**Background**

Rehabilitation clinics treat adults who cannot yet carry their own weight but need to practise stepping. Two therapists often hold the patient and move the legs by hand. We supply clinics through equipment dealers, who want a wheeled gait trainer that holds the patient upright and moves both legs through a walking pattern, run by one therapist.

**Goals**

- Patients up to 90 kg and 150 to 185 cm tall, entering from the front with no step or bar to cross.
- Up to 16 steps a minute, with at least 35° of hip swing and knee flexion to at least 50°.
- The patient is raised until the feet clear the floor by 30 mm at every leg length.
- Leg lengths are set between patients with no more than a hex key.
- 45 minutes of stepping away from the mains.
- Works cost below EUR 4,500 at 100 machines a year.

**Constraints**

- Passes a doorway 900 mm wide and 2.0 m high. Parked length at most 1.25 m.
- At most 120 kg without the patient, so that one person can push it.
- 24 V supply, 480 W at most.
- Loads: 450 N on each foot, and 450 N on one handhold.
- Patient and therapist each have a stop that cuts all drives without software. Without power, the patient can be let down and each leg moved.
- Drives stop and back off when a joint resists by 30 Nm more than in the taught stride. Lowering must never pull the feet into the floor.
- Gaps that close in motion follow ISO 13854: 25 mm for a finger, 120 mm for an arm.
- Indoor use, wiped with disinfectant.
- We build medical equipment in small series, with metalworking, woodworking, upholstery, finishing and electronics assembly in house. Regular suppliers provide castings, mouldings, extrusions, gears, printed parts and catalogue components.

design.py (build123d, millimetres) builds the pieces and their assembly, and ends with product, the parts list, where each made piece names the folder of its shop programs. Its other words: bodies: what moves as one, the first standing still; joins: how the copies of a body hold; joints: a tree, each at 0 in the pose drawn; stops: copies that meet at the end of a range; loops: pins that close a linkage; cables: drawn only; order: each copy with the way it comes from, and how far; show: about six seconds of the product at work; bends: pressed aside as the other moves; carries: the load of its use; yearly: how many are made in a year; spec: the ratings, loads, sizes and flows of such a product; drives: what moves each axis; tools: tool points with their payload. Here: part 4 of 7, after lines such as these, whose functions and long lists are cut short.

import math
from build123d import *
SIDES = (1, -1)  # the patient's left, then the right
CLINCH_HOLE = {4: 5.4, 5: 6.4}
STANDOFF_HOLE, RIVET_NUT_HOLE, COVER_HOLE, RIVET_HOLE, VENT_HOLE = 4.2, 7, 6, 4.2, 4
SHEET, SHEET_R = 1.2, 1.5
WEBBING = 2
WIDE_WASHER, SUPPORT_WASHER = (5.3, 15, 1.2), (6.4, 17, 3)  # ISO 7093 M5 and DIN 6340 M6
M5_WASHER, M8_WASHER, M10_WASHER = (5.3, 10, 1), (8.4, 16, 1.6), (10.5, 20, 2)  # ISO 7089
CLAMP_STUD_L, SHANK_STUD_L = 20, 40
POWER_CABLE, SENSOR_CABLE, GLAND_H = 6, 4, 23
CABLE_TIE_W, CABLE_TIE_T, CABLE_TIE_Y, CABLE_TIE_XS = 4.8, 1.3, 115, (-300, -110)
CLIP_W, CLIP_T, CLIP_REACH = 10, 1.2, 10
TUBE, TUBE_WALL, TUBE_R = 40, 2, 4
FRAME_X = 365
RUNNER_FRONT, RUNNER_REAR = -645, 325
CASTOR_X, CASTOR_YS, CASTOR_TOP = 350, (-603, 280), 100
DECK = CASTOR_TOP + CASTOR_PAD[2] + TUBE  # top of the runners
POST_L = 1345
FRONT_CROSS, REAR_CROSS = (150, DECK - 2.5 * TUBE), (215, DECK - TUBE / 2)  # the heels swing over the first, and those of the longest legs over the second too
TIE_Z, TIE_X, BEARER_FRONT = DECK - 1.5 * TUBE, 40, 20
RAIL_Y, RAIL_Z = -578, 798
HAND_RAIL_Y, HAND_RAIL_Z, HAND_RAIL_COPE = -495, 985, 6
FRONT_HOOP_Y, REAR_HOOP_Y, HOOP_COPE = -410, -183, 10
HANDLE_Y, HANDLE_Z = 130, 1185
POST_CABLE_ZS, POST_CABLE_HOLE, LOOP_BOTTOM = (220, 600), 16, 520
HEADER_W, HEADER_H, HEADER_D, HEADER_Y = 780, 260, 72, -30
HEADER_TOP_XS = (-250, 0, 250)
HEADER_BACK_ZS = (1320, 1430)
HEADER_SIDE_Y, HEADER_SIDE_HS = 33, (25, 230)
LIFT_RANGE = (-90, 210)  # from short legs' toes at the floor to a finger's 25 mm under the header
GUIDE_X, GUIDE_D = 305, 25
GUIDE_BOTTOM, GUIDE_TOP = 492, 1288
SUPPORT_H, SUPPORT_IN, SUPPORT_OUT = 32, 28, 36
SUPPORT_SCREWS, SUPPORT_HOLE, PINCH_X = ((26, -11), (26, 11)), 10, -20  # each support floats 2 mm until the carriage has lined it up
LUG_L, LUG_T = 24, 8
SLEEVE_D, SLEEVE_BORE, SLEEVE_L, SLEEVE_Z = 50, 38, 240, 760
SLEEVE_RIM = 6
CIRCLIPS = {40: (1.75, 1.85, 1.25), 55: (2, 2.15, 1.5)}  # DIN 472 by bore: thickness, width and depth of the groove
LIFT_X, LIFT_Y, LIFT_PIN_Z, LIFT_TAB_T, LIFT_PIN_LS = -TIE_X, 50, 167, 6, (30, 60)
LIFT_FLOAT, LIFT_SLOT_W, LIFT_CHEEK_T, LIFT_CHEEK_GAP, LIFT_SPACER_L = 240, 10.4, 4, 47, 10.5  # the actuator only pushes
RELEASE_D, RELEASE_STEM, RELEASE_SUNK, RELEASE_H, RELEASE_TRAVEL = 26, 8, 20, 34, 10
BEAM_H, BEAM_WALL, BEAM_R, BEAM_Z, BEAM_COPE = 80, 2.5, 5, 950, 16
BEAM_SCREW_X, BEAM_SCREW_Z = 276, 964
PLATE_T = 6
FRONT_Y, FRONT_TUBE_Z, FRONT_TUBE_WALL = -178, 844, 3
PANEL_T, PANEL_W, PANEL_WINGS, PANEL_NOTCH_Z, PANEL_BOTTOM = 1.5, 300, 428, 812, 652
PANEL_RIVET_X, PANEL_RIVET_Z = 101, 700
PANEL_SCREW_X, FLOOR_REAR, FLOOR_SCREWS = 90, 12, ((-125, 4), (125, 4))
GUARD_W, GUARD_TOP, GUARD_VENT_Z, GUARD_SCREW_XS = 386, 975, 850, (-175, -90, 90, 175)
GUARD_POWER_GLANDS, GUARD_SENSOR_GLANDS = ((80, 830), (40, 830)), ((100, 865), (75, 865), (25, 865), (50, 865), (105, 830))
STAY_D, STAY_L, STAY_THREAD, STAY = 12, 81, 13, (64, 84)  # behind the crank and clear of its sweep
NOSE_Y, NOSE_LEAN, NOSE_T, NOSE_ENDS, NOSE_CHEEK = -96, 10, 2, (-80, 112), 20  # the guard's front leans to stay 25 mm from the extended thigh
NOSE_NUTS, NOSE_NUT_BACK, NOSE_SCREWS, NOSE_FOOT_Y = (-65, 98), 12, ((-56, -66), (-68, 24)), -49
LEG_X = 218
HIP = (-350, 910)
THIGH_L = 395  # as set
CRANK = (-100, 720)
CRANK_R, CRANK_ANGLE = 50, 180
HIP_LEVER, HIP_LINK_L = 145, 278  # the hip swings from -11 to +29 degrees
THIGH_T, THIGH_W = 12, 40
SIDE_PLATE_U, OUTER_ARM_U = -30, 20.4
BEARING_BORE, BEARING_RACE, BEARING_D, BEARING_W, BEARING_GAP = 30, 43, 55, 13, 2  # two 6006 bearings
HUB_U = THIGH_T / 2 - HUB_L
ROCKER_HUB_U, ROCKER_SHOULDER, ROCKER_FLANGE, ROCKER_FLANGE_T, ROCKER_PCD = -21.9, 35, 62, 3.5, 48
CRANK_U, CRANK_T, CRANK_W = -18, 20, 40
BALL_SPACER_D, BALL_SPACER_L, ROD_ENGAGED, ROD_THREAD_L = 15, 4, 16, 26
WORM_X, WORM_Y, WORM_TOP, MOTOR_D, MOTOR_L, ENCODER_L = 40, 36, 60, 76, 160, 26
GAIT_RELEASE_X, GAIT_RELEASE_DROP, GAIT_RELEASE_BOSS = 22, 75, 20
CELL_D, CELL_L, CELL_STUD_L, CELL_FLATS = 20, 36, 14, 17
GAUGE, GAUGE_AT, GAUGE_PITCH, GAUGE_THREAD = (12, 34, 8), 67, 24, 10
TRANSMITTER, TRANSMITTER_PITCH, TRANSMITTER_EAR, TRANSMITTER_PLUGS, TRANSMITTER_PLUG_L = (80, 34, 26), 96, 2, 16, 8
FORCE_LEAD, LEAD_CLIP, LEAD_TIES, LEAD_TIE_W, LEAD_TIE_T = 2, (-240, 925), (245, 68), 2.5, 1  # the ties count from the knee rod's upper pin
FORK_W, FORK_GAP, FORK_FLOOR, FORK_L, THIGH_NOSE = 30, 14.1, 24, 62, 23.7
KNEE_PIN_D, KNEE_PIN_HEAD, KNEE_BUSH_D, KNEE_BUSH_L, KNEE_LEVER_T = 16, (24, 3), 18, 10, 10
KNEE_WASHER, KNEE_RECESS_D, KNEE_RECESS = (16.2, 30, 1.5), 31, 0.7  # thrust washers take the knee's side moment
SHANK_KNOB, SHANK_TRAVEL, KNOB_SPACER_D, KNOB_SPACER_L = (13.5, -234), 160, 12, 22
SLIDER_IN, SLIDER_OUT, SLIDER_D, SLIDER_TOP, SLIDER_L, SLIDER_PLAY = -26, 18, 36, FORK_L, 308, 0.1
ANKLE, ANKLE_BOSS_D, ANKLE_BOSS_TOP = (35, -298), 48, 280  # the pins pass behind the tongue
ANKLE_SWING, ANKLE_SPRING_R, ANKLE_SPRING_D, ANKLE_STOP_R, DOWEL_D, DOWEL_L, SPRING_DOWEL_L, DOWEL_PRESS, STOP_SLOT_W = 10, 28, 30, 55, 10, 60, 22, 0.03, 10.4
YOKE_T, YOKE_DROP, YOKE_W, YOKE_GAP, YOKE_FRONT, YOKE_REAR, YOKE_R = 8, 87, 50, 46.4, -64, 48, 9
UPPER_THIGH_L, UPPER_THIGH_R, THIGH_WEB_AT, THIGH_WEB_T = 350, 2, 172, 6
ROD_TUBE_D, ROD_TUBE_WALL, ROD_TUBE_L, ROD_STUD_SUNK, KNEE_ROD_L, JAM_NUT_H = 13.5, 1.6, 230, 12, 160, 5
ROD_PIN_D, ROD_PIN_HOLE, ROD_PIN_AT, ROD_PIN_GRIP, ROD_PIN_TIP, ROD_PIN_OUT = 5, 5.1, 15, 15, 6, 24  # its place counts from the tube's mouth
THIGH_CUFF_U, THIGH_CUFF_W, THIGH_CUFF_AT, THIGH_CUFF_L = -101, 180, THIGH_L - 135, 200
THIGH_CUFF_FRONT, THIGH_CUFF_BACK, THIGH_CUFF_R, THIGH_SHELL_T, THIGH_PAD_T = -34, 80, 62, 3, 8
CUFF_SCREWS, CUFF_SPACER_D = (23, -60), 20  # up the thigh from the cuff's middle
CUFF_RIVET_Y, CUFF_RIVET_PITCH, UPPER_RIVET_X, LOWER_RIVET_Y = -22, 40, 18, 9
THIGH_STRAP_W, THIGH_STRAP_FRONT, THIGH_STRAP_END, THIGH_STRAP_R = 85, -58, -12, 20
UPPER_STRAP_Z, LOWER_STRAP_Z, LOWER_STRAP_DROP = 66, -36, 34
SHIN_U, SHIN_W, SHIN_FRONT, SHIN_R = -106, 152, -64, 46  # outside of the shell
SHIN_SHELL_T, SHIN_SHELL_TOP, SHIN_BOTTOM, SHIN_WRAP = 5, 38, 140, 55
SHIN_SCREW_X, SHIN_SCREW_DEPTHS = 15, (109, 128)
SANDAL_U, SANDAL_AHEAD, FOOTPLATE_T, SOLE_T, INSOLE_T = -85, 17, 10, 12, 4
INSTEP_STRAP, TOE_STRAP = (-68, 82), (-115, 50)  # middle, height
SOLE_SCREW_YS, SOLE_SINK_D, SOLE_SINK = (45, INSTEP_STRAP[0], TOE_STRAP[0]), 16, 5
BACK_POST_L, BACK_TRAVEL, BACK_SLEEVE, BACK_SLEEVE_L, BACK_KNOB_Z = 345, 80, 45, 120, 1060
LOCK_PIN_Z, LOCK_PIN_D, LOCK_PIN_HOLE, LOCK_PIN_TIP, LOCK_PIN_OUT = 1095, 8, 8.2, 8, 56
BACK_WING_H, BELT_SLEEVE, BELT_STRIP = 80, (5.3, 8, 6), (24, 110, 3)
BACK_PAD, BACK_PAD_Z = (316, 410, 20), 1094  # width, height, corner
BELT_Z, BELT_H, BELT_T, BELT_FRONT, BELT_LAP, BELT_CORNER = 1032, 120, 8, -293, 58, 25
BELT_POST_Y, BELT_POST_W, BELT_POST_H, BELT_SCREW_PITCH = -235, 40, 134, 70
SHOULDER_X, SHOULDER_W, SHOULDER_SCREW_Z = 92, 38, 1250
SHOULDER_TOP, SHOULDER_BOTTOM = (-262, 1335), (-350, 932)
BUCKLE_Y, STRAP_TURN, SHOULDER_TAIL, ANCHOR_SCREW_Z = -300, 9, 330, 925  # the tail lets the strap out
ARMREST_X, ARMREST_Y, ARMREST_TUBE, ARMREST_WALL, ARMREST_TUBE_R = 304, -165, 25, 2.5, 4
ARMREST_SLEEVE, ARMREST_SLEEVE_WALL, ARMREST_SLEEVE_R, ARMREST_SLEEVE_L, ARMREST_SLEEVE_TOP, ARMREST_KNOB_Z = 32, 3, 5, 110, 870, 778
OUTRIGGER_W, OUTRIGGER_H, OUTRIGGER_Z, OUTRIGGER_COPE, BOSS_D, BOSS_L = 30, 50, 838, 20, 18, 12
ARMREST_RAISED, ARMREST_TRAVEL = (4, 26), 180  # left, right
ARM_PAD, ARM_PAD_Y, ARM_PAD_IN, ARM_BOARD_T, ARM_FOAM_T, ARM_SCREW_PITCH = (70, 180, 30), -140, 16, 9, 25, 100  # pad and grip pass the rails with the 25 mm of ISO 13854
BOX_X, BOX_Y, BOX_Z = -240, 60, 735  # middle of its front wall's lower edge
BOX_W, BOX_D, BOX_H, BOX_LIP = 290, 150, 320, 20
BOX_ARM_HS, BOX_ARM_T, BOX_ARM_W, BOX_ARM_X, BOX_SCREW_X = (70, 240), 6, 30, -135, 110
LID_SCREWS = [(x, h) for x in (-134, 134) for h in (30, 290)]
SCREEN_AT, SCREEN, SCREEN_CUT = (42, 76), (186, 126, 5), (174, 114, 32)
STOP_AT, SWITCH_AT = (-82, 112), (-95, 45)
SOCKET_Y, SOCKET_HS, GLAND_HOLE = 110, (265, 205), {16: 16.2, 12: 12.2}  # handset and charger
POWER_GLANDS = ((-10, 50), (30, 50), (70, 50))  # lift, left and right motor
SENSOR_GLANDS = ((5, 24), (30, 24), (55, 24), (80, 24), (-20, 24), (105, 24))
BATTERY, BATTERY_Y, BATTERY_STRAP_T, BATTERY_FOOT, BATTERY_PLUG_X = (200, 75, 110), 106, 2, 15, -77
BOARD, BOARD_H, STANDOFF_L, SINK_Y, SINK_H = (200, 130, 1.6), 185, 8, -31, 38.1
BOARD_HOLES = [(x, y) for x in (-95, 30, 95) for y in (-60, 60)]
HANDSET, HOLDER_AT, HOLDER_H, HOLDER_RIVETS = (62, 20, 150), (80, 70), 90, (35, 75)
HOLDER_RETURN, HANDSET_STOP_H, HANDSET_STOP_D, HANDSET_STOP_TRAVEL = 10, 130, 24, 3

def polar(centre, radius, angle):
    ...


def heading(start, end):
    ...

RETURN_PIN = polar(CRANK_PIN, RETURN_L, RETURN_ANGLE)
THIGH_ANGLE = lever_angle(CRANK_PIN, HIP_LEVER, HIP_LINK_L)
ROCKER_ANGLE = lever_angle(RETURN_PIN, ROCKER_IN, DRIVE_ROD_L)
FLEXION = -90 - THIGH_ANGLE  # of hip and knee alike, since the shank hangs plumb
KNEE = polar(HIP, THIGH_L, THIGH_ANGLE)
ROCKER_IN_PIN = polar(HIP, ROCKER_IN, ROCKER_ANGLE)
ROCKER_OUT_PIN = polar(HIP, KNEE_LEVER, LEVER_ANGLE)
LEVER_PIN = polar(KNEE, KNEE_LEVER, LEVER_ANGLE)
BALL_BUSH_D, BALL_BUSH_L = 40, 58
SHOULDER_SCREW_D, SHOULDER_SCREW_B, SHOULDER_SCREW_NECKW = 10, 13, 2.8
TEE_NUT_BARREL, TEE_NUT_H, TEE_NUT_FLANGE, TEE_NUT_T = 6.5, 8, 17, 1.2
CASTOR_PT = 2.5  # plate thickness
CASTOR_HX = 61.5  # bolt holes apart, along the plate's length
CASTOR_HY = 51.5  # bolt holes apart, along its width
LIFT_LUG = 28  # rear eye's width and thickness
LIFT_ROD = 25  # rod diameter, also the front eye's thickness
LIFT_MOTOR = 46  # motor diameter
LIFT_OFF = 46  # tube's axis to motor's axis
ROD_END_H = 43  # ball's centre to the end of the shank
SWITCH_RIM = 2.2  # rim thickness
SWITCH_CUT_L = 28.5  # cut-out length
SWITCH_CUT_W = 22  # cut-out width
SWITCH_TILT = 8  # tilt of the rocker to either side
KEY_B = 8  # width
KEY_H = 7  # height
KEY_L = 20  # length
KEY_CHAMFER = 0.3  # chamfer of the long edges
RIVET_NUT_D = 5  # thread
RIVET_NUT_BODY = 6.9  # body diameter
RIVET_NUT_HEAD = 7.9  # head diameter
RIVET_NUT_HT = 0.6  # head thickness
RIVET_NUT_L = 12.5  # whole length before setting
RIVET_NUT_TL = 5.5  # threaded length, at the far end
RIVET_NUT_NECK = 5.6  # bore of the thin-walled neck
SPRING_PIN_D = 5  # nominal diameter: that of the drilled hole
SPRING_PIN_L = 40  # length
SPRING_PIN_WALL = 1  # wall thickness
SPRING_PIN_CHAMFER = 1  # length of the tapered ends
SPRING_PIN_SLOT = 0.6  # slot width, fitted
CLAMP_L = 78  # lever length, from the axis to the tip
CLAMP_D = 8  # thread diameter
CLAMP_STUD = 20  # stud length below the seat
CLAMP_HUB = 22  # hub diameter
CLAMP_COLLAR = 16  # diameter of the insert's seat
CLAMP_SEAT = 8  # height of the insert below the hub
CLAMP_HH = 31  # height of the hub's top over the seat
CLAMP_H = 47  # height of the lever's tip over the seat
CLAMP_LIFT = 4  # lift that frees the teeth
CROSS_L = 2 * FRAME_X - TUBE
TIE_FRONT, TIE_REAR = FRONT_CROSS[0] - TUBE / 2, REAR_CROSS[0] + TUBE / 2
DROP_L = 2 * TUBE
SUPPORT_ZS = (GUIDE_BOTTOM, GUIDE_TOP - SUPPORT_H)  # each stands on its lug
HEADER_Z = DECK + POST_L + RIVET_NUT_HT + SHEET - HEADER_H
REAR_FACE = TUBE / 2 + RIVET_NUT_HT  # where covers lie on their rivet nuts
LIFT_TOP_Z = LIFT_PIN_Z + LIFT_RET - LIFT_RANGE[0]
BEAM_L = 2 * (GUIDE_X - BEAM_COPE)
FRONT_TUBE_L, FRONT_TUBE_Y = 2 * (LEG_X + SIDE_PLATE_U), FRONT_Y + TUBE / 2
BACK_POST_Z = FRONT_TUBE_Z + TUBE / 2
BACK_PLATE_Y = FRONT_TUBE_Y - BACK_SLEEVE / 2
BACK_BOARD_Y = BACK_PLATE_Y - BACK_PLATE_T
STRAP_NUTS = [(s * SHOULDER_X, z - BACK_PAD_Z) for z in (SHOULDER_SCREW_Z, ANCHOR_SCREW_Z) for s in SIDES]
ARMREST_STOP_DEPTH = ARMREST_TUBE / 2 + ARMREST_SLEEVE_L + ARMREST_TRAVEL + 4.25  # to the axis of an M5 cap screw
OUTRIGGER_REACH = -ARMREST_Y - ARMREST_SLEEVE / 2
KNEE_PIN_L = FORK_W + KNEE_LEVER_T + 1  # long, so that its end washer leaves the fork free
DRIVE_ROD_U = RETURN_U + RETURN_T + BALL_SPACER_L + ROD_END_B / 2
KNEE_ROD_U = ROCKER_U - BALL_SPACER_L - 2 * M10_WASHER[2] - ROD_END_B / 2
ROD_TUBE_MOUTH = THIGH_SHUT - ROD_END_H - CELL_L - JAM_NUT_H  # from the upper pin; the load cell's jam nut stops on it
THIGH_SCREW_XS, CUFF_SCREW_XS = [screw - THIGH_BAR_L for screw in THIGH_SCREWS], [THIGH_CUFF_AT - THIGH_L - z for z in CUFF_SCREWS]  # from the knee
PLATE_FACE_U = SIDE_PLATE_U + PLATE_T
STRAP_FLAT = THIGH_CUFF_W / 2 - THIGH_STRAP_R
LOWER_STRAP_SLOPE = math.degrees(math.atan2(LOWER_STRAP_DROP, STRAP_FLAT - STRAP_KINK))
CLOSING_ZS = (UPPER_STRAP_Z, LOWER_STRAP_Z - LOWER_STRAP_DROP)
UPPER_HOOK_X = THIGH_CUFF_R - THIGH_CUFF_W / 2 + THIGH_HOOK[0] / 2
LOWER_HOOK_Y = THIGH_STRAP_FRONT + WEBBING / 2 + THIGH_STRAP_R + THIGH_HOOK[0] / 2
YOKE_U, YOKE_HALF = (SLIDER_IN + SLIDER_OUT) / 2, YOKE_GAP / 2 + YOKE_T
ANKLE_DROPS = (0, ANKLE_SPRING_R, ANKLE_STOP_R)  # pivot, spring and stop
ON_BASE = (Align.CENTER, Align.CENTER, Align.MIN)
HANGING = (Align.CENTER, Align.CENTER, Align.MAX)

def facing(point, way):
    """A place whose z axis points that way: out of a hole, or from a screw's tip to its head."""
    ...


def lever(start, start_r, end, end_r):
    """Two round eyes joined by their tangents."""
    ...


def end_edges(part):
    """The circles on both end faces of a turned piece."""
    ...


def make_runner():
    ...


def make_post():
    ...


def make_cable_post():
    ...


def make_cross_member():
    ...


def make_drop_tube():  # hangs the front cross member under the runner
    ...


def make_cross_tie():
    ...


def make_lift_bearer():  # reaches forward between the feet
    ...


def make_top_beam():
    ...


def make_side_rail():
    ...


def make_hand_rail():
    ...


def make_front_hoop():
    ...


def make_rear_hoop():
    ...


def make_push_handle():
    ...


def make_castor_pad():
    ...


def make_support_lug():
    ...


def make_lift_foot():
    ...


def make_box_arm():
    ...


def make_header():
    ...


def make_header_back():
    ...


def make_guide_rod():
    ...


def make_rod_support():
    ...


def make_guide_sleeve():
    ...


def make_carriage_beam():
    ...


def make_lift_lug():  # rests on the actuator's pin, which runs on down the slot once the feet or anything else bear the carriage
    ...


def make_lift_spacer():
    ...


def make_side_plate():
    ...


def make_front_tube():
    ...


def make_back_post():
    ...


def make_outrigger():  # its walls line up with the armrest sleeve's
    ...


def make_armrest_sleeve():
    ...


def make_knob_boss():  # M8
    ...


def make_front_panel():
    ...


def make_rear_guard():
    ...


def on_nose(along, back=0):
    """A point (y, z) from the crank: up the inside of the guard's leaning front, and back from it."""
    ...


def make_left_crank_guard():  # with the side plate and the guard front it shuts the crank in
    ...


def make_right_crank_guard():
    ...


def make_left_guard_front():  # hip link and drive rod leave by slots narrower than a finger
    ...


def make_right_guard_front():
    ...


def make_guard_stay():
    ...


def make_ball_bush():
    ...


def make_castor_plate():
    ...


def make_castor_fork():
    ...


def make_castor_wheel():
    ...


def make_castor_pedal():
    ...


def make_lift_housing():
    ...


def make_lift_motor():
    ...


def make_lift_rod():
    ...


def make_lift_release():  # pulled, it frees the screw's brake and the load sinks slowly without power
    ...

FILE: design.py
def make_switch_rocker():
    r, slope = SWITCH_CUT_L / 2 - 1.3, math.tan(math.radians(SWITCH_TILT))
    top = SWITCH_RIM / 2 + 0.3  # height of the V's bottom above the pivot
    with BuildPart() as level:
        with BuildSketch(Plane.XZ):
            Circle(r)
            Polygon((0, top), (r, top + r * slope), (r, -2), (-r, -2), (-r, top + r * slope), align=None, mode=Mode.INTERSECT)
        extrude(amount=SWITCH_CUT_W / 2 - 1, both=True)
        with Locations(Location((0, 0, 0), (90, 0, 0))):
            Cylinder(0.6, SWITCH_CUT_W - 0.9)
        with BuildSketch(Plane(Location((0.55 * r, 0, top + 0.55 * r * slope), (0, -SWITCH_TILT, 0)))):
            Rectangle(r * 0.4, 0.6)  # I: on
        extrude(amount=-0.2, mode=Mode.SUBTRACT)
        with BuildSketch(Plane(Location((-0.55 * r, 0, top + 0.55 * r * slope), (0, SWITCH_TILT, 0)))):
            Circle(r * 0.2)  # O: off
            Circle(r * 0.2 - 0.5, mode=Mode.SUBTRACT)
        extrude(amount=-0.2, mode=Mode.SUBTRACT)
    with BuildPart() as rocker:
        with Locations(Location((0, 0, SWITCH_RIM / 2), (0, -SWITCH_TILT, 0))):
            add(level.part)
    return rocker.part


def make_key():
    with BuildPart() as key:
        Box(KEY_L, KEY_B, KEY_H, align=ON_BASE)
        chamfer(key.edges().filter_by(Axis.X), KEY_CHAMFER)
    return key.part


def make_rivet_nut():
    with BuildPart() as nut:
        Cylinder(RIVET_NUT_HEAD / 2, RIVET_NUT_HT, align=(Align.CENTER, Align.CENTER, Align.MIN))
        Cylinder(RIVET_NUT_BODY / 2, RIVET_NUT_L - RIVET_NUT_HT, align=(Align.CENTER, Align.CENTER, Align.MAX))
        chamfer(nut.faces().sort_by(Axis.Z)[0].edges(), 0.4)
        Cylinder(RIVET_NUT_D / 2, 3 * RIVET_NUT_L, mode=Mode.SUBTRACT)
        with Locations((0, 0, RIVET_NUT_HT - RIVET_NUT_L + RIVET_NUT_TL)):  # the neck that folds
            Cylinder(RIVET_NUT_NECK / 2, RIVET_NUT_L, align=(Align.CENTER, Align.CENTER, Align.MIN), mode=Mode.SUBTRACT)
    return nut.part


def make_spring_pin():
    with BuildPart() as pin:
        with Locations((0, 0, -SPRING_PIN_L / 2)):
            Cylinder(SPRING_PIN_D / 2, SPRING_PIN_L)
            chamfer(pin.edges().filter_by(GeomType.CIRCLE), SPRING_PIN_CHAMFER, 0.5 * SPRING_PIN_WALL)
            Cylinder(SPRING_PIN_D / 2 - SPRING_PIN_WALL, SPRING_PIN_L, mode=Mode.SUBTRACT)
        with Locations((0, -SPRING_PIN_D / 2, -SPRING_PIN_L / 2)):
            Box(SPRING_PIN_SLOT, SPRING_PIN_D, SPRING_PIN_L, mode=Mode.SUBTRACT)
    return pin.part


def make_clamp_insert():
    low = Align.CENTER, Align.CENTER, Align.MIN
    with BuildPart() as insert:
        Cylinder(CLAMP_COLLAR / 2, CLAMP_SEAT, align=low)
        chamfer(insert.edges().group_by(Axis.Z)[0], 0.5)
        Cylinder(0.31 * CLAMP_HUB, CLAMP_SEAT + 0.3 * CLAMP_HH, align=low)  # toothed part, inside the hub
        with Locations((0, 0, CLAMP_SEAT)):
            Cylinder(0.12 * CLAMP_HUB, 0.95 * CLAMP_HH - CLAMP_SEAT, align=low)  # screw that holds the lever
        with Locations((0, 0, 0.88 * CLAMP_HH)):
            Cylinder(0.23 * CLAMP_HUB, 0.1 * CLAMP_HH, align=low)
        with Locations((0, 0, 0.98 * CLAMP_HH)):
            Box(0.5 * CLAMP_HUB, 0.07 * CLAMP_HUB, 0.1 * CLAMP_HH, mode=Mode.SUBTRACT)  # screwdriver slot
        with Locations((0, 0, -CLAMP_STUD)):
            Cone(0.4 * CLAMP_D, CLAMP_D / 2, 0.1 * CLAMP_D, align=low)
        with Locations((0, 0, 0.1 * CLAMP_D - CLAMP_STUD)):
            Cylinder(CLAMP_D / 2, CLAMP_STUD - 0.1 * CLAMP_D, align=low)
    return insert.part


def make_clamp_lever():
    low = Align.CENTER, Align.CENTER, Align.MIN
    with BuildPart() as lever:
        # the arm: ovals from the hub up to the tip
        for x, z, w, h in [(0, 0.7 * CLAMP_HH, 0.62, 0.5), (0.3 * CLAMP_L, 0.86 * CLAMP_HH, 0.54, 0.42), (0.65 * CLAMP_L, CLAMP_H - 0.42 * CLAMP_HUB, 0.64, 0.44), (CLAMP_L, CLAMP_H - 0.2 * CLAMP_HUB, 0.68, 0.4)]:
            with BuildSketch(Plane((x, 0, z), x_dir=(0, 1, 0), z_dir=(1, 0, 0))):
                Ellipse(w * CLAMP_HUB / 2, h * CLAMP_HUB / 2)
        loft()
        fillet(lever.edges().group_by(Axis.X)[-1], 0.1 * CLAMP_HUB)
        with Locations((0, 0, CLAMP_SEAT)):
            Cone(CLAMP_HUB / 2, 0.44 * CLAMP_HUB, CLAMP_HH - CLAMP_SEAT, align=low)
        fillet(lever.edges().filter_by(GeomType.CIRCLE).group_by(Axis.Z)[-1], 0.08 * CLAMP_HUB)
        with Locations((0, 0, CLAMP_SEAT)):
            Cylinder(0.31 * CLAMP_HUB + 0.1, 0.3 * CLAMP_HH + 0.3, align=low, mode=Mode.SUBTRACT)
        Cylinder(0.12 * CLAMP_HUB + 0.1, CLAMP_HH, align=low, mode=Mode.SUBTRACT)
        with Locations((0, 0, 0.88 * CLAMP_HH - CLAMP_LIFT - 2.5)):  # room for the lift, the pressed spring and the screw's head
            Cylinder(0.23 * CLAMP_HUB + 0.15, CLAMP_HH, align=low, mode=Mode.SUBTRACT)
    return lever.part


# Standard parts
BUTTON_HEADS = {3: (5.7, 1.65, 2), 4: (7.6, 2.2, 2.5), 5: (9.5, 2.75, 3), 6: (10.5, 3.3, 4), 8: (14, 4.4, 5), 10: (17.5, 5.5, 6)}  # ISO 7380: across, high, key
CAP_HEADS = {5: (8.5, 4), 6: (10, 5)}  # ISO 4762: across, key


def shank(diameter, length):
    with BuildPart() as pin:
        Cylinder(diameter / 2, length, align=HANGING)
        chamfer(pin.edges().sort_by(Axis.Z)[0], min(0.6, 0.12 * diameter))
    return pin.part


def hexagon(flats, z, height):
    with BuildPart() as prism:
        with BuildSketch(Plane.XY.offset(z)):
            RegularPolygon(flats / 2, 6, major_radius=False)
        extrude(amount=height)
    return prism.part


def make_button_screw(diameter, length):
    head, height, key = BUTTON_HEADS[diameter]
    with BuildPart() as screw:
        with BuildSketch(Plane.XZ):
            with BuildLine():
                Polyline((0.62 * key, height), (0, height), (0, 0), (head / 2, 0), (head / 2, 0.15 * height))
                RadiusArc((head / 2, 0.15 * height), (0.62 * key, height), -0.55 * head)
            make_face()
        revolve(axis=Axis.Z)
        add(shank(diameter, length))
        add(hexagon(key, height, -0.6 * height), mode=Mode.SUBTRACT)
    return screw.part


def make_cap_screw(diameter, length):
    head, key = CAP_HEADS[diameter]
    with BuildPart() as screw:
        Cylinder(head / 2, diameter, align=ON_BASE)
        chamfer(screw.edges().sort_by(Axis.Z)[-1], 0.1 * diameter)
        add(shank(diameter, length))
        add(hexagon(key, diameter, -0.55 * diameter), mode=Mode.SUBTRACT)
    return screw.part


def make_countersunk_screw(diameter, length):
    with BuildPart() as screw:
        Cone(diameter / 2, 1.12 * diameter, 0.62 * diameter, align=HANGING)
        add(shank(diameter, length))
        add(hexagon(diameter * 2 / 3, 0, -0.4 * diameter), mode=Mode.SUBTRACT)
    return screw.part


def make_nut(diameter, flats, height):
    with BuildPart() as nut:
        Cylinder(0.58 * flats, height, align=ON_BASE)
        chamfer(end_edges(nut), 0.06 * flats)
        add(hexagon(flats, 0, height), mode=Mode.INTERSECT)
        Hole(diameter / 2)
    return nut.part


def make_lock_nut(diameter, flats, height, total):
    """ISO 7040, with its nylon ring."""
    with BuildPart() as nut:
        add(make_nut(diameter, flats, height))
        with Locations((0, 0, height)):
            Cone(0.47 * flats, 0.4 * flats, total - height, align=ON_BASE)
        Hole(diameter / 2)
    return nut.part


def make_tee_nut():  # its four prongs, sunk in the wood, are left undrawn
    with BuildPart() as nut:
        Cylinder(TEE_NUT_FLANGE / 2, TEE_NUT_T, align=ON_BASE)
        Cylinder(TEE_NUT_BARREL / 2, TEE_NUT_H - TEE_NUT_T, align=HANGING)
        Hole(2.5)
    return nut.part


def make_shoulder_screw(length):
    with BuildPart() as screw:
        with Locations((0, 0, length)):
            Cylinder(8, 7, align=ON_BASE)
        chamfer(screw.edges().sort_by(Axis.Z)[-1], 0.6)
        Cylinder(SHOULDER_SCREW_D / 2, length, align=ON_BASE)
        Cylinder(3.12, SHOULDER_SCREW_NECKW, align=HANGING)
        with Locations((0, 0, -SHOULDER_SCREW_NECKW)):
            add(shank(8, SHOULDER_SCREW_B - SHOULDER_SCREW_NECKW))
        add(hexagon(5, length + 7, -4.2), mode=Mode.SUBTRACT)
    return screw.part


def make_ring(bore, outside, thick):
    """A washer, shim, standoff or bearing ring."""
    with BuildPart() as ring:
        Cylinder(outside / 2, thick, align=ON_BASE)
        Hole(bore / 2)
    return ring.part


def make_dowel(length):
    with BuildPart() as pin:
        Cylinder(DOWEL_D / 2, length, align=ON_BASE)
        chamfer(end_edges(pin), 0.8)
    return pin.part


def make_clinch_nut(thread):
    with BuildPart() as nut:
        Cylinder(CLINCH_HOLE[thread] / 2 + 1.2, 2, align=ON_BASE)
        Cylinder(CLINCH_HOLE[thread] / 2, 0.9, align=HANGING)
        Hole(thread / 2)
    return nut.part


def make_flanged_bush(bore, outside, length, flange):
    wall = (outside - bore) / 2
    with BuildPart() as bush:
        Cylinder(outside / 2, length - wall, align=HANGING)
        chamfer(bush.edges().sort_by(Axis.Z)[0], 0.3)
        Cylinder(flange / 2, wall, align=ON_BASE)
        Hole(bore / 2 + 0.015)
    return bush.part


def make_circlip(bore):
    """DIN 472, sprung into its groove."""
    thick, _, depth = CIRCLIPS[bore]
    outer = bore / 2 + depth
    with BuildPart() as ring:
        with BuildSketch():
            Circle(outer)
            with Locations((0, -0.8)):
                Circle(outer - 2.5 * depth, mode=Mode.SUBTRACT)
            with PolarLocations(outer - 3.1, 2, -108, 72):
                Circle(2.8)
                Circle(1.25, mode=Mode.SUBTRACT)
            Rectangle(7, 2 * outer, align=(Align.CENTER, Align.MAX), mode=Mode.SUBTRACT)
        extrude(amount=thick)
    return ring.part


def make_tube_plug(tube, wall, corner):
    inside = tube - 2 * wall + 0.08
    with BuildPart() as plug:
        with BuildSketch():
            RectangleRounded(tube, tube, corner)
        extrude(amount=corner + 1)
        fillet(plug.edges().group_by(Axis.Z)[-1], 1.6)
        with BuildSketch(*[Plane.XY.offset(-3 * k) for k in (1, 2, 3, 4)]):  # ribs
            RectangleRounded(inside, inside, corner - wall)
        extrude(amount=0.9)
        Box(inside - 2.4, inside - 2.4, 13, align=HANGING)
        Box(inside - 5.6, inside - 5.6, 13, align=HANGING, mode=Mode.SUBTRACT)
    return plug.part


def make_grommet(hole, bore, panel):
    with BuildPart() as grommet:
        with Locations((0, 0, 1), (0, 0, -panel - 1)):
            Cylinder(hole / 2 + 2.5, 2)
        fillet(grommet.edges().filter_by(GeomType.CIRCLE), 0.8)
        Cylinder(hole / 2, panel, align=HANGING)
        Hole(bore / 2)
    return grommet.part


def make_gland(thread, flats, height, cable):
    """Drawn tightened on its cable."""
    with BuildPart() as gland:
        Cylinder(0.48 * flats, height, align=ON_BASE)
        fillet(gland.edges().sort_by(Axis.Z)[-1], 0.2 * flats)
        add(hexagon(flats, 0, 5))
        add(hexagon(flats, 6.5, 8))
        add(shank(thread, 8))
        Hole(cable / 2 + 0.25)
    return gland.part


def make_cable_tie():
    """Drawn tight round a frame tube and the two cables on it, its tail cut off."""
    half, top = TUBE / 2, TUBE / 2 + POWER_CABLE + 0.6
    with BuildPart() as tie:
        with BuildSketch(mode=Mode.PRIVATE) as bundle:
            Polygon((-half, -half), (half, -half), (half, half), (8, top), (-8, top), (-half, half), align=None)
            fillet(bundle.vertices(), TUBE_R)
        with BuildSketch():
            offset(bundle.sketch, CABLE_TIE_T, mode=Mode.ADD)
            with Locations((half, 0)):
                Rectangle(6, 8, align=(Align.MIN, Align.CENTER))
            add(bundle.sketch, mode=Mode.SUBTRACT)
        extrude(amount=CABLE_TIE_W / 2, both=True)
    return tie.part


def make_lead_tie():
    """Drawn tight round the knee rod's tube and the load cell's lead, its tail cut off."""
    rod, lead = ROD_TUBE_D / 2, FORCE_LEAD / 2 + 0.2
    with BuildPart() as tie:
        with BuildSketch():
            add(lever((0, 0), rod + LEAD_TIE_T, (-rod - lead, 0), lead + LEAD_TIE_T))
            with Locations((0, -rod)):
                Rectangle(4.5, 4, align=(Align.CENTER, Align.MAX))
            add(lever((0, 0), rod, (-rod - lead, 0), lead), mode=Mode.SUBTRACT)
        extrude(amount=LEAD_TIE_W / 2, both=True)
    return tie.part


def make_cable_clip():
    """A P-clip, drawn shut; its origin is under the rivet."""
    loop = SENSOR_CABLE / 2 + 0.2 + CLIP_T
    with BuildPart() as clip:
        with BuildSketch(Plane.YZ):
            with Locations((CLIP_REACH, 0)):
                Rectangle(CLIP_REACH + CLIP_W / 2, 2 * CLIP_T, align=(Align.MAX, Align.MIN))
            with Locations((CLIP_REACH, loop)):
                Circle(loop)
                Circle(loop - CLIP_T, mode=Mode.SUBTRACT)
        extrude(amount=CLIP_W / 2, both=True)
        Hole(RIVET_HOLE / 2)
    return clip.part


def make_rivet(grip):
    """Drawn as set."""
    with BuildPart() as rivet:
        with BuildSketch(Plane.XZ):
            with BuildLine():
                Polyline((3.5, 0), (2, 0), (2, -grip), (3.5, -grip))
                RadiusArc((3.5, -grip), (0.2, -grip - 2.4), 3.8)
                Polyline((0.2, -grip - 2.4), (0, -grip - 2.4), (0, 2.4), (0.2, 2.4))
                RadiusArc((0.2, 2.4), (3.5, 0), 3.8)
            make_face()
        revolve(axis=Axis.Z)
    return rivet.part


# Places
UP, DOWN, REAR, FRONT = (0, 0, 1), (0, 0, -1), (0, 1, 0), (0, -1, 0)
OUT, IN = 1, -1
TURNED_OVER = Rot(180, 0, 0)


def across(x, y, z):
    """The piece's z axis runs to the patient's left, its y axis up."""
    return Location(Plane((x, y, z), x_dir=REAR, z_dir=(1, 0, 0)))


def rearward(x, y, z):
    """The piece's z axis runs to the rear, its y axis up."""
    return Location(Plane((x, y, z), x_dir=(-1, 0, 0), z_dir=REAR))


def on_leg(side, u, point):
    return (side * (LEG_X + u), *point)


def plates(u, thick, point, angle=0):
    """A flat piece of each leg, lying from u outward."""
    return [across(side * (LEG_X + u + thick / 2) - thick / 2, *point) * Rot(0, 0, angle) for side in SIDES]


def axial(*seats, angle=0):
    """Round pieces of each leg; a seat is (u, point, way of the piece's z axis)."""
    return [Location(Plane(on_leg(side, u, point), x_dir=(0, *polar((0, 0), 1, angle)), z_dir=(side * way, 0, 0))) for side in SIDES for u, point, way in seats]


def shifted(places, *moves):
    return [place * move for place in places for move in moves]


def lifted(places, *heights):
    return shifted(places, *[Pos(0, 0, h) for h in heights])


def from_knee(y, z):
    return (KNEE[0] + y, KNEE[1] + z)


def from_crank(y, z):
    return (CRANK[0] + y, CRANK[1] + z)


def on_thighs(u, along):
    """The piece's z axis runs up the thigh, its y axis to the rear."""
    return [Pos(on_leg(side, u, polar(HIP, along, THIGH_ANGLE))) * Rot(-FLEXION, 0, 0) for side in SIDES]


def flipped(places):
    return [place * flip for place, flip in zip(places, FLIPPED)]


def rod_ends(*seats):
    """A seat is (u, its own pin, the pin at the rod's other end)."""
    return [Pos(on_leg(side, u, pin)) * Rot(heading(pin, other) + 90, 0, 90) for side in SIDES for u, pin, other in seats]


FLIPPED, SWUNG = (Rot(0, 0, 0), Rot(0, 180, 0)), (Rot(0, 0, 0), Rot(0, 0, 180))  # how one piece serves the left and the right
ANKLE_PIN = from_knee(*ANKLE)
ANKLE_SPRING, ANKLE_STOP = (polar(ANKLE_PIN, drop, -90) for drop in ANKLE_DROPS[1:])
SHOULDER_SLOPE = heading(SHOULDER_TOP, SHOULDER_BOTTOM)

CASTORS = [Pos(s * CASTOR_X, y, CASTOR_TOP) for s in SIDES for y in CASTOR_YS]
SWIVELS = shifted(CASTORS, Rot(0, 0, 90))
DROP_TUBES = [Pos(s * FRAME_X, FRONT_CROSS[0], DECK - TUBE - DROP_L) for s in SIDES]
TIE_ENDS = [facing((x, y, TIE_Z), way) for x, front in ((TIE_X, TIE_FRONT), (LIFT_X, BEARER_FRONT)) for y, way in ((front, FRONT), (TIE_REAR, REAR))]
CABLE_TIES = [rearward(-FRAME_X, CABLE_TIE_Y, DECK - TUBE / 2) * FLIPPED[1], *[across(x, *REAR_CROSS) for x in CABLE_TIE_XS]]
GUIDES = [Pos(s * GUIDE_X, 0, 0) for s in SIDES]
SUPPORTS = [guide * Pos(0, 0, z + SUPPORT_H / 2) * flip for guide, flip in zip(GUIDES, FLIPPED) for z in SUPPORT_ZS]
SUPPORT_SEATS = [Pos(s * (GUIDE_X + x), y, z + SUPPORT_H) for s in SIDES for z in SUPPORT_ZS for x, y in SUPPORT_SCREWS]
BUSH_SEATS = shifted(GUIDES, Pos(0, 0, SLEEVE_Z + SLEEVE_RIM) * TURNED_OVER, Pos(0, 0, SLEEVE_Z + SLEEVE_L - SLEEVE_RIM))
ACTUATOR = Pos(LIFT_X, LIFT_Y, LIFT_PIN_Z) * Rot(0, 0, -90)
RELEASE = ACTUATOR * facing((-LIFT_OFF - LIFT_MOTOR / 2 - 3, 0, RELEASE_H), (-1, 0, 0))
LIFT_PINS = [across(LIFT_X - w / 2, LIFT_Y, z) for w, z in ((LIFT_LUG, LIFT_PIN_Z), (LIFT_PIN_LS[1], LIFT_TOP_Z))]
LIFT_HEAD = shifted([across(LIFT_X, LIFT_Y, LIFT_TOP_Z)], Rot(0, 0, 0), TURNED_OVER)  # from the rod's middle to either side
RIVET_NUTS = {
    "Header back": [rearward(s * FRAME_X, TUBE / 2, z) for s in SIDES for z in HEADER_BACK_ZS],
    "Header": [Pos(x, 0, DECK + POST_L) for x in HEADER_TOP_XS],
    "Guard": [rearward(x, TUBE / 2, BEAM_Z) for x in GUARD_SCREW_XS],
    "Panel": [Pos(s * PANEL_SCREW_X, FRONT_TUBE_Y, BACK_POST_Z) for s in SIDES],
    "Beam": [facing((s * BEAM_SCREW_X, -TUBE / 2, BEAM_SCREW_Z), FRONT) for s in SIDES],
    "Transmitter": [rearward(s * TRANSMITTER_PITCH / 2, FRONT_Y + TUBE, FRONT_TUBE_Z) for s in SIDES],
}
HEADER_SIDES = [facing((s * HEADER_W / 2, HEADER_SIDE_Y, HEADER_Z + h), (s, 0, 0)) for s in SIDES for h in HEADER_SIDE_HS]
POWER_INLETS, SENSOR_INLETS = ([facing((x, REAR_FACE + SHEET, z), FRONT) for x, z in glands] for glands in (GUARD_POWER_GLANDS, GUARD_SENSOR_GLANDS))
GUARDS = [Pos(on_leg(s, PLATE_FACE_U, CRANK)) for s in SIDES]
STAY_SEATS = axial((PLATE_FACE_U, from_crank(*STAY), OUT))
NOSE_SEATS = axial(*[(PLATE_FACE_U + STAY_L, from_crank(*on_nose(along, NOSE_NUT_BACK)), OUT) for along in NOSE_NUTS])
FLOOR_SEATS = [Pos(x, y, PANEL_BOTTOM) for x, y in FLOOR_SCREWS]
CABLE_CLIPS = [rearward(s * PANEL_RIVET_X, FRONT_Y, PANEL_RIVET_Z) for s in SIDES]
LEAD_CLIPS = [Location(Plane(on_leg(s, SIDE_PLATE_U, LEAD_CLIP), x_dir=(0, s, 0), z_dir=(-s, 0, 0))) for s in SIDES]
FORCE_TRANSMITTER = rearward(0, FRONT_Y + TUBE + RIVET_NUT_HT, FRONT_TUBE_Z)

MOTORS = [Pos(on_leg(s, SIDE_PLATE_U - WORM_X, (CRANK[0] + WORM_Y, CRANK[1] + WORM_TOP))) * swing for s, swing in zip(SIDES, SWUNG)]
GAIT_RELEASES = [facing(on_leg(s, SIDE_PLATE_U - GAIT_RELEASE_X, from_crank(0, -GAIT_RELEASE_DROP)), DOWN) for s in SIDES]
CRANKS = axial((CRANK_U, CRANK, OUT), angle=CRANK_ANGLE)
HUBS = axial((HUB_U, HIP, OUT), angle=THIGH_ANGLE)
HIP_BEARINGS = lifted(HUBS, 0, BEARING_W + BEARING_GAP)
ROCKER_HUBS = axial((ROCKER_HUB_U, HIP, OUT), angle=ROCKER_ANGLE)
END_WASHERS = axial((SIDE_PLATE_U, HIP, IN), (OUTER_ARM_U + PLATE_T, HIP, OUT), (CRANK_U + CRANK_T, CRANK, OUT), (FORK_W / 2 + KNEE_LEVER_T - KNEE_PIN_L, KNEE, IN))
ROD_ENDS = rod_ends((DRIVE_ROD_U, RETURN_PIN, ROCKER_IN_PIN), (DRIVE_ROD_U, ROCKER_IN_PIN, RETURN_PIN), (KNEE_ROD_U, ROCKER_OUT_PIN, LEVER_PIN), (KNEE_ROD_U, LEVER_PIN, ROCKER_OUT_PIN))
RODS = shifted(ROD_ENDS[::2], Pos(0, 0, ROD_ENGAGED - ROD_END_H) * TURNED_OVER)
LOAD_CELLS = shifted(ROD_ENDS[3::4], Pos(0, 0, -ROD_END_H) * TURNED_OVER)
JAM_NUTS = [end * Pos(0, 0, -ROD_END_H - cell) * TURNED_OVER for end, cell in zip(ROD_ENDS, 2 * (0, 0, 0, CELL_L))]
KNEE_RODS = [Pos(on_leg(s, KNEE_ROD_U, LEVER_PIN)) * Rot(-FLEXION, 0, 0) for s in SIDES]
ROD_HOLES_OUT = [rod * Rot(0, 0, -90 * s) for rod, s in zip(KNEE_RODS, SIDES)]
ROD_TUBES = lifted(ROD_HOLES_OUT, THIGH_L - ROD_TUBE_MOUTH)
ROD_PINS = shifted(ROD_TUBES, rearward(0, ROD_TUBE_D / 2, ROD_PIN_AT))
UPPER_THIGHS = plates(-THIGH_T / 2, THIGH_T, HIP, THIGH_ANGLE)
THIGH_SCREW_SEATS = axial(*[(THIGH_T / 2 + THIGH_WEB_T, polar(KNEE, x, THIGH_ANGLE), OUT) for x in THIGH_SCREW_XS])
SHIELDS = flipped(on_thighs(0, HIP_LEVER))
GAUGES = shifted(on_thighs(0, GAUGE_AT), rearward(0, THIGH_W / 2, 0))
CUFFS = on_thighs(THIGH_CUFF_U, THIGH_CUFF_AT)
CUFF_SEATS = [cuff * swing * across(THIGH_CUFF_W / 2, 0, z) for cuff, swing in zip(CUFFS, SWUNG) for z in CUFF_SCREWS]
STRAPS, CLOSINGS = ([cuff * Pos(0, 0, z) * flip for cuff, flip in zip(CUFFS, FLIPPED) for z in levels] for levels in ((UPPER_STRAP_Z, LOWER_STRAP_Z), CLOSING_ZS))
STRAP_FRONTS = [strap * Pos(STRAP_FLAT, THIGH_STRAP_FRONT, 0) * Rot(0, slope, 0) * Rot(90, 0, 0) for strap, slope in zip(STRAPS, (0, -LOWER_STRAP_SLOPE, 0, LOWER_STRAP_SLOPE))]

CLOSING_RIVETS, THIGH_HOOKS = ([strap * seat for strap, seat in zip(CLOSINGS, 2 * (rearward(x, THIGH_CUFF_BACK + WEBBING, 0), across(-THIGH_CUFF_W / 2 - WEBBING, y, 0) * FLIPPED[1]))]
                               for x, y in ((UPPER_RIVET_X, LOWER_RIVET_Y), (UPPER_HOOK_X, LOWER_HOOK_Y)))
KNEE_SEATS = axial(*[(way * (THIGH_T / 2 - KNEE_RECESS), KNEE, way) for way in (OUT, IN)])
SHANKS = [Pos(on_leg(s, 0, KNEE)) for s in SIDES]
SHANK_KNOBS = axial((SLIDER_OUT + KNOB_SPACER_L, from_knee(*SHANK_KNOB), OUT))
SHINS = [Pos(on_leg(s, SHIN_U, from_knee(0, -SHIN_BOTTOM))) for s in SIDES]
SHIN_SEATS = [facing(on_leg(s, SHIN_U - SHIN_SCREW_X, from_knee(SHIN_FRONT, -d)), FRONT) for s in SIDES for d in SHIN_SCREW_DEPTHS]
YOKES = [Pos(on_leg(s, YOKE_U, ANKLE_PIN)) for s in SIDES]
SANDALS = [Pos(on_leg(s, SANDAL_U, ANKLE_PIN)) * Pos(0, -SANDAL_AHEAD, -YOKE_DROP) for s in SIDES]
SOLE_SEATS = shifted(SANDALS, *[Pos(0, y, SOLE_T - SOLE_SINK) for y in SOLE_SCREW_YS])
FOOT_LAPS = [sandal * Pos(0, y, height + WEBBING / 2) * swing for sandal, swing in zip(SANDALS, SWUNG) for y, height in (TOE_STRAP, INSTEP_STRAP)]

BACK = Location(Plane((0, BACK_BOARD_Y, BACK_PAD_Z), x_dir=(1, 0, 0), z_dir=FRONT))
BRACES = flipped([across(s * BACK_SLEEVE / 2, BACK_PLATE_Y + TUBE / 2, BELT_Z) * swing for s, swing in zip(SIDES, SWUNG)])
BACK_CLAMP = rearward(0, FRONT_TUBE_Y + BACK_SLEEVE / 2, BACK_KNOB_Z)
LOCK_PIN = across(BACK_SLEEVE / 2, FRONT_TUBE_Y, LOCK_PIN_Z)
STRAP_SEATS = [rearward(x, BACK_BOARD_Y + WEBBING, BACK_PAD_Z + z) for x, z in STRAP_NUTS]
BUCKLES = [Pos(s * SHOULDER_X, BUCKLE_Y, SHOULDER_BOTTOM[1] + STRAP_TURN / 2) * Rot(0, 0, -90) for s in SIDES]
BELT_SEATS = axial(*[(BELT_SLEEVE[2], (BELT_POST_Y, BELT_Z + j * BELT_SCREW_PITCH / 2), OUT) for j in SIDES])
ARMRESTS = [Pos(s * ARMREST_X, ARMREST_Y, ARMREST_SLEEVE_TOP + ARMREST_TUBE / 2 + raised) for s, raised in zip(SIDES, ARMREST_RAISED)]
ARM_PADS = [rest * Pos(-s * ARM_PAD_IN, ARM_PAD_Y, ARMREST_TUBE / 2) * swing for rest, s, swing in zip(ARMRESTS, SIDES, SWUNG)]
ARM_STOPS = shifted(ARMRESTS, rearward(0, ARMREST_TUBE / 2, -ARMREST_STOP_DEPTH))
CLAMP_KNOBS = [rearward(s * ARMREST_X, ARMREST_Y + ARMREST_TUBE / 2 + CLAMP_STUD_L, ARMREST_KNOB_Z) for s in SIDES]
BACK_LEVER = BACK_CLAMP * Pos(0, 0, M8_WASHER[2])

CONTROL_BOX = Pos(BOX_X, BOX_Y, BOX_Z)
BOX_CORNERS = ((1, SHEET, 0), (-1, SHEET, 90), (-1, BOX_H - SHEET, 180), (1, BOX_H - SHEET, 270))
LID = CONTROL_BOX * rearward(0, BOX_D, 0)
LID_SEATS = shifted([LID], *[Pos(p) for p in LID_SCREWS])
HOLDER = CONTROL_BOX * Pos(-HOLDER_AT[0], BOX_D + SHEET, HOLDER_AT[1])
HAND_CONTROL = HOLDER * Pos(0, 4, 0)
HANDSET_STOP = HAND_CONTROL * rearward(0, HANDSET[1], HANDSET_STOP_H)
CONTROLLER = CONTROL_BOX * rearward(0, STANDOFF_L, BOARD_H)
BOARD_SEATS = shifted([CONTROLLER], *[Pos(p) for p in BOARD_HOLES])
TOUCH_SCREEN, STOP_BUTTON, MAIN_SWITCH = (CONTROL_BOX * Pos(*at, BOX_H) for at in (SCREEN_AT, STOP_AT, SWITCH_AT))
SOCKETS = [CONTROL_BOX * across(BOX_W / 2 - SHEET, SOCKET_Y, h) for h in SOCKET_HS]
HANDSET_PLUG = SOCKETS[0] * Pos(0, 0, 1)
PACK = CONTROL_BOX * Pos(0, BATTERY_Y, SHEET)
POWER_OUTLETS, SENSOR_OUTLETS = ([CONTROL_BOX * Pos(p) for p in glands] for glands in (POWER_GLANDS, SENSOR_GLANDS))


def copies(piece, places):
    return [place * piece for place in places]


if __name__ == "__main__":
    assembly = Compound(children=[
        *copies(make_runner(), [rearward(s * FRAME_X, RUNNER_FRONT, DECK - TUBE / 2) for s in SIDES]),  # Runner
        Pos(FRAME_X, 0, DECK) * make_post(),  # Post-1
        Pos(-FRAME_X, 0, DECK) * make_cable_post(),  # Cable post-1
        *copies(make_drop_tube(), DROP_TUBES),  # Drop tube
        *copies(make_cross_member(), [across(-CROSS_L / 2, *at) for at in (FRONT_CROSS, REAR_CROSS)]),  # Cross member
        rearward(TIE_X, TIE_FRONT, TIE_Z) * make_cross_tie(),  # Cross tie-1
        rearward(LIFT_X, BEARER_FRONT, TIE_Z) * make_lift_bearer(),  # Lift bearer-1
        across(-CROSS_L / 2, 0, DECK + POST_L - TUBE / 2) * make_top_beam(),  # Top beam-1
        *copies(make_side_rail(), [Pos(s * FRAME_X, RAIL_Y, DECK) for s in SIDES]),  # Side rail
        *copies(make_hand_rail(), [Pos(s * FRAME_X, HAND_RAIL_Y, RAIL_Z + HAND_RAIL_COPE) for s in SIDES]),  # Hand rail
        *copies(make_front_hoop(), [Pos(s * FRAME_X, FRONT_HOOP_Y, DECK) for s in SIDES]),  # Front hoop
        *copies(make_rear_hoop(), [Pos(s * FRAME_X, REAR_HOOP_Y, DECK) for s in SIDES]),  # Rear hoop
        rearward(-FRAME_X, TUBE / 2, HANDLE_Z) * Rot(0, 0, 90) * make_push_handle(),  # Push handle-1
        *copies(make_castor_pad(), CASTORS),  # Castor pad
        *copies(make_support_lug(), [guide * Pos(0, 0, z - LUG_T) * swing for guide, swing in zip(GUIDES, SWUNG) for z in SUPPORT_ZS]),  # Support lug
        across(LIFT_X - LIFT_TAB_T / 2, LIFT_Y, LIFT_PIN_Z) * make_lift_foot(),  # Lift foot-1
        *copies(make_box_arm(), lifted([CONTROL_BOX], *BOX_ARM_HS)),  # Box arm
        *copies(make_tube_plug(TUBE, TUBE_WALL, TUBE_R), [facing((s * FRAME_X, y, DECK - TUBE / 2), way) for s in SIDES for y, way in ((RUNNER_FRONT, FRONT), (RUNNER_REAR, REAR))]),  # Runner plug
        *copies(make_tube_plug(TUBE, TUBE_WALL, TUBE_R), shifted(DROP_TUBES, TURNED_OVER) + TIE_ENDS),  # Base plug
        *copies(make_cable_tie(), CABLE_TIES),  # Cable tie
        *copies(make_grommet(POST_CABLE_HOLE, 12, TUBE_WALL), [rearward(-FRAME_X, TUBE / 2, z) for z in POST_CABLE_ZS]),  # Post grommet
        *copies(make_castor_plate(), SWIVELS),  # Castor plate
        *copies(make_castor_fork(), SWIVELS),  # Castor fork
        *copies(make_castor_wheel(), SWIVELS),  # Castor wheel
        *copies(make_castor_pedal(), SWIVELS),  # Castor pedal
        *copies(make_button_screw(8, 12), shifted(CASTORS, *[facing((i * CASTOR_HY / 2, j * CASTOR_HX / 2, -CASTOR_PT), DOWN) for i in SIDES for j in SIDES])),  # Castor screw

        Pos(0, HEADER_Y, HEADER_Z) * make_header(),  # Header-1
        Pos(0, REAR_FACE, HEADER_Z) * make_header_back(),  # Header back-1
        *copies(make_rivet_nut(), RIVET_NUTS["Header back"] + RIVET_NUTS["Header"]),  # Header rivet nut
        *copies(make_button_screw(5, 16), lifted(RIVET_NUTS["Header back"] + RIVET_NUTS["Header"], RIVET_NUT_HT + SHEET)),  # Header screw
        *copies(make_clinch_nut(4), shifted(HEADER_SIDES, Pos(0, 0, -2 * SHEET) * TURNED_OVER)),  # Header clinch nut
        *copies(make_button_screw(4, 8), HEADER_SIDES),  # Header side screw

        *copies(make_guide_rod(), lifted(GUIDES, GUIDE_BOTTOM)),  # Guide rod
        *copies(make_rod_support(), SUPPORTS),  # Rod support
        *copies(make_cap_screw(6, 35), shifted(SUPPORTS, facing((PINCH_X, -TUBE / 2, 0), FRONT))),  # Pinch screw
        *copies(make_ring(*SUPPORT_WASHER), SUPPORT_SEATS),  # Support washer
        *copies(make_cap_screw(6, 45), lifted(SUPPORT_SEATS, SUPPORT_WASHER[2])),  # Support screw
        *copies(make_ball_bush(), lifted(BUSH_SEATS, -BALL_BUSH_L)),  # Ball bush
        *copies(make_circlip(BALL_BUSH_D), BUSH_SEATS),  # Sleeve circlip
        ACTUATOR * make_lift_housing(),  # Lift housing-1
        ACTUATOR * make_lift_motor(),  # Lift motor-1
        ACTUATOR * Pos(0, 0, -LIFT_RANGE[0]) * make_lift_rod(),  # Lift rod-1
        RELEASE * make_lift_release(),  # Lift release-1
        LIFT_PINS[0] * make_shoulder_screw(LIFT_PIN_LS[0]),  # Lift foot pin-1
        LIFT_PINS[1] * make_shoulder_screw(LIFT_PIN_LS[1]),  # Lift head pin-1
        *copies(make_ring(*M10_WASHER), lifted(LIFT_PINS[:1], LIFT_LUG) + lifted(LIFT_HEAD, LIFT_PIN_LS[1] / 2 - M10_WASHER[2])),  # Lift washer
        *copies(make_lift_spacer(), lifted(LIFT_HEAD, LIFT_ROD / 2 + 0.2)),  # Lift spacer
        *copies(make_lock_nut(8, 13, 6.8, 9.2), shifted(LIFT_PINS, TURNED_OVER)),  # Lift nut

        *copies(make_guide_sleeve(), lifted(GUIDES, SLEEVE_Z)),  # Guide sleeve
        across(-BEAM_L / 2, 0, BEAM_Z) * make_carriage_beam(),  # Carriage beam-1
        *copies(make_lift_lug(), lifted(LIFT_HEAD[:1], LIFT_CHEEK_GAP / 2, -LIFT_CHEEK_GAP / 2 - LIFT_CHEEK_T)),  # Lift lug
        *copies(make_side_plate(), plates(SIDE_PLATE_U, PLATE_T, HIP)),  # Side plate
        across(-FRONT_TUBE_L / 2, FRONT_TUBE_Y, FRONT_TUBE_Z) * make_front_tube(),  # Front tube-1
        Pos(0, FRONT_TUBE_Y, BACK_POST_Z) * make_back_post(),  # Back post-1
        Pos(0, FRONT_TUBE_Y, BACK_POST_Z + BACK_POST_L) * make_tube_plug(TUBE, TUBE_WALL, TUBE_R),  # Back post plug-1
        *copies(make_outrigger(), [rearward(s * GUIDE_X, -OUTRIGGER_REACH, OUTRIGGER_Z) for s in SIDES]),  # Outrigger
        *copies(make_armrest_sleeve(), [Pos(s * ARMREST_X, ARMREST_Y, ARMREST_SLEEVE_TOP - ARMREST_SLEEVE_L) for s in SIDES]),  # Armrest sleeve
        *copies(make_knob_boss(), [rearward(s * ARMREST_X, ARMREST_Y + ARMREST_SLEEVE / 2, ARMREST_KNOB_Z) for s in SIDES]),  # Knob boss
        Pos(0, FRONT_Y, PANEL_BOTTOM) * make_front_panel(),  # Front panel-1
        *copies(make_cable_clip(), CABLE_CLIPS),  # Cable clip
        *copies(make_rivet(PANEL_T + 2 * CLIP_T), lifted(CABLE_CLIPS, 2 * CLIP_T)),  # Panel rivet
        Pos(0, REAR_FACE, PANEL_BOTTOM) * make_rear_guard(),  # Rear guard-1
        *copies(make_rivet_nut(), RIVET_NUTS["Guard"] + RIVET_NUTS["Panel"] + RIVET_NUTS["Beam"] + RIVET_NUTS["Transmitter"]),  # Cover rivet nut
        *copies(make_button_screw(5, 16), lifted(RIVET_NUTS["Guard"], RIVET_NUT_HT + SHEET) + lifted(RIVET_NUTS["Panel"], RIVET_NUT_HT + PANEL_T) + lifted(RIVET_NUTS["Transmitter"], RIVET_NUT_HT + TRANSMITTER_EAR)),  # Cover screw
        *copies(make_ring(*WIDE_WASHER), lifted(RIVET_NUTS["Beam"], RIVET_NUT_HT)),  # Beam washer
        *copies(make_button_screw(5, 16), lifted(RIVET_NUTS["Beam"], RIVET_NUT_HT + WIDE_WASHER[2])),  # Beam screw
        *copies(make_clinch_nut(4), lifted(FLOOR_SEATS, PANEL_T)),  # Floor clinch nut
        *copies(make_button_screw(4, 8), shifted(FLOOR_SEATS, facing((0, 0, -SHEET), DOWN))),  # Floor screw
        *copies(make_guard_stay(), STAY_SEATS),  # Guard stay
        *copies(make_button_screw(5, 16), shifted(STAY_SEATS, facing((0, 0, -PLATE_T), DOWN))),  # Stay screw
        GUARDS[0] * make_left_crank_guard(),  # Left crank guard-1
        GUARDS[1] * make_right_crank_guard(),  # Right crank guard-1
        *copies(make_button_screw(5, 10), lifted(STAY_SEATS, STAY_L + SHEET)),  # Crank guard screw
        GUARDS[0] * make_left_guard_front(),  # Left guard front-1
        GUARDS[1] * make_right_guard_front(),  # Right guard front-1
        *copies(make_button_screw(4, 8), axial(*[(PLATE_FACE_U + NOSE_T, from_crank(*at), OUT) for at in NOSE_SCREWS])),  # Guard front screw
        *copies(make_clinch_nut(4), shifted(NOSE_SEATS, facing((0, 0, -NOSE_T), DOWN))),  # Guard clinch nut
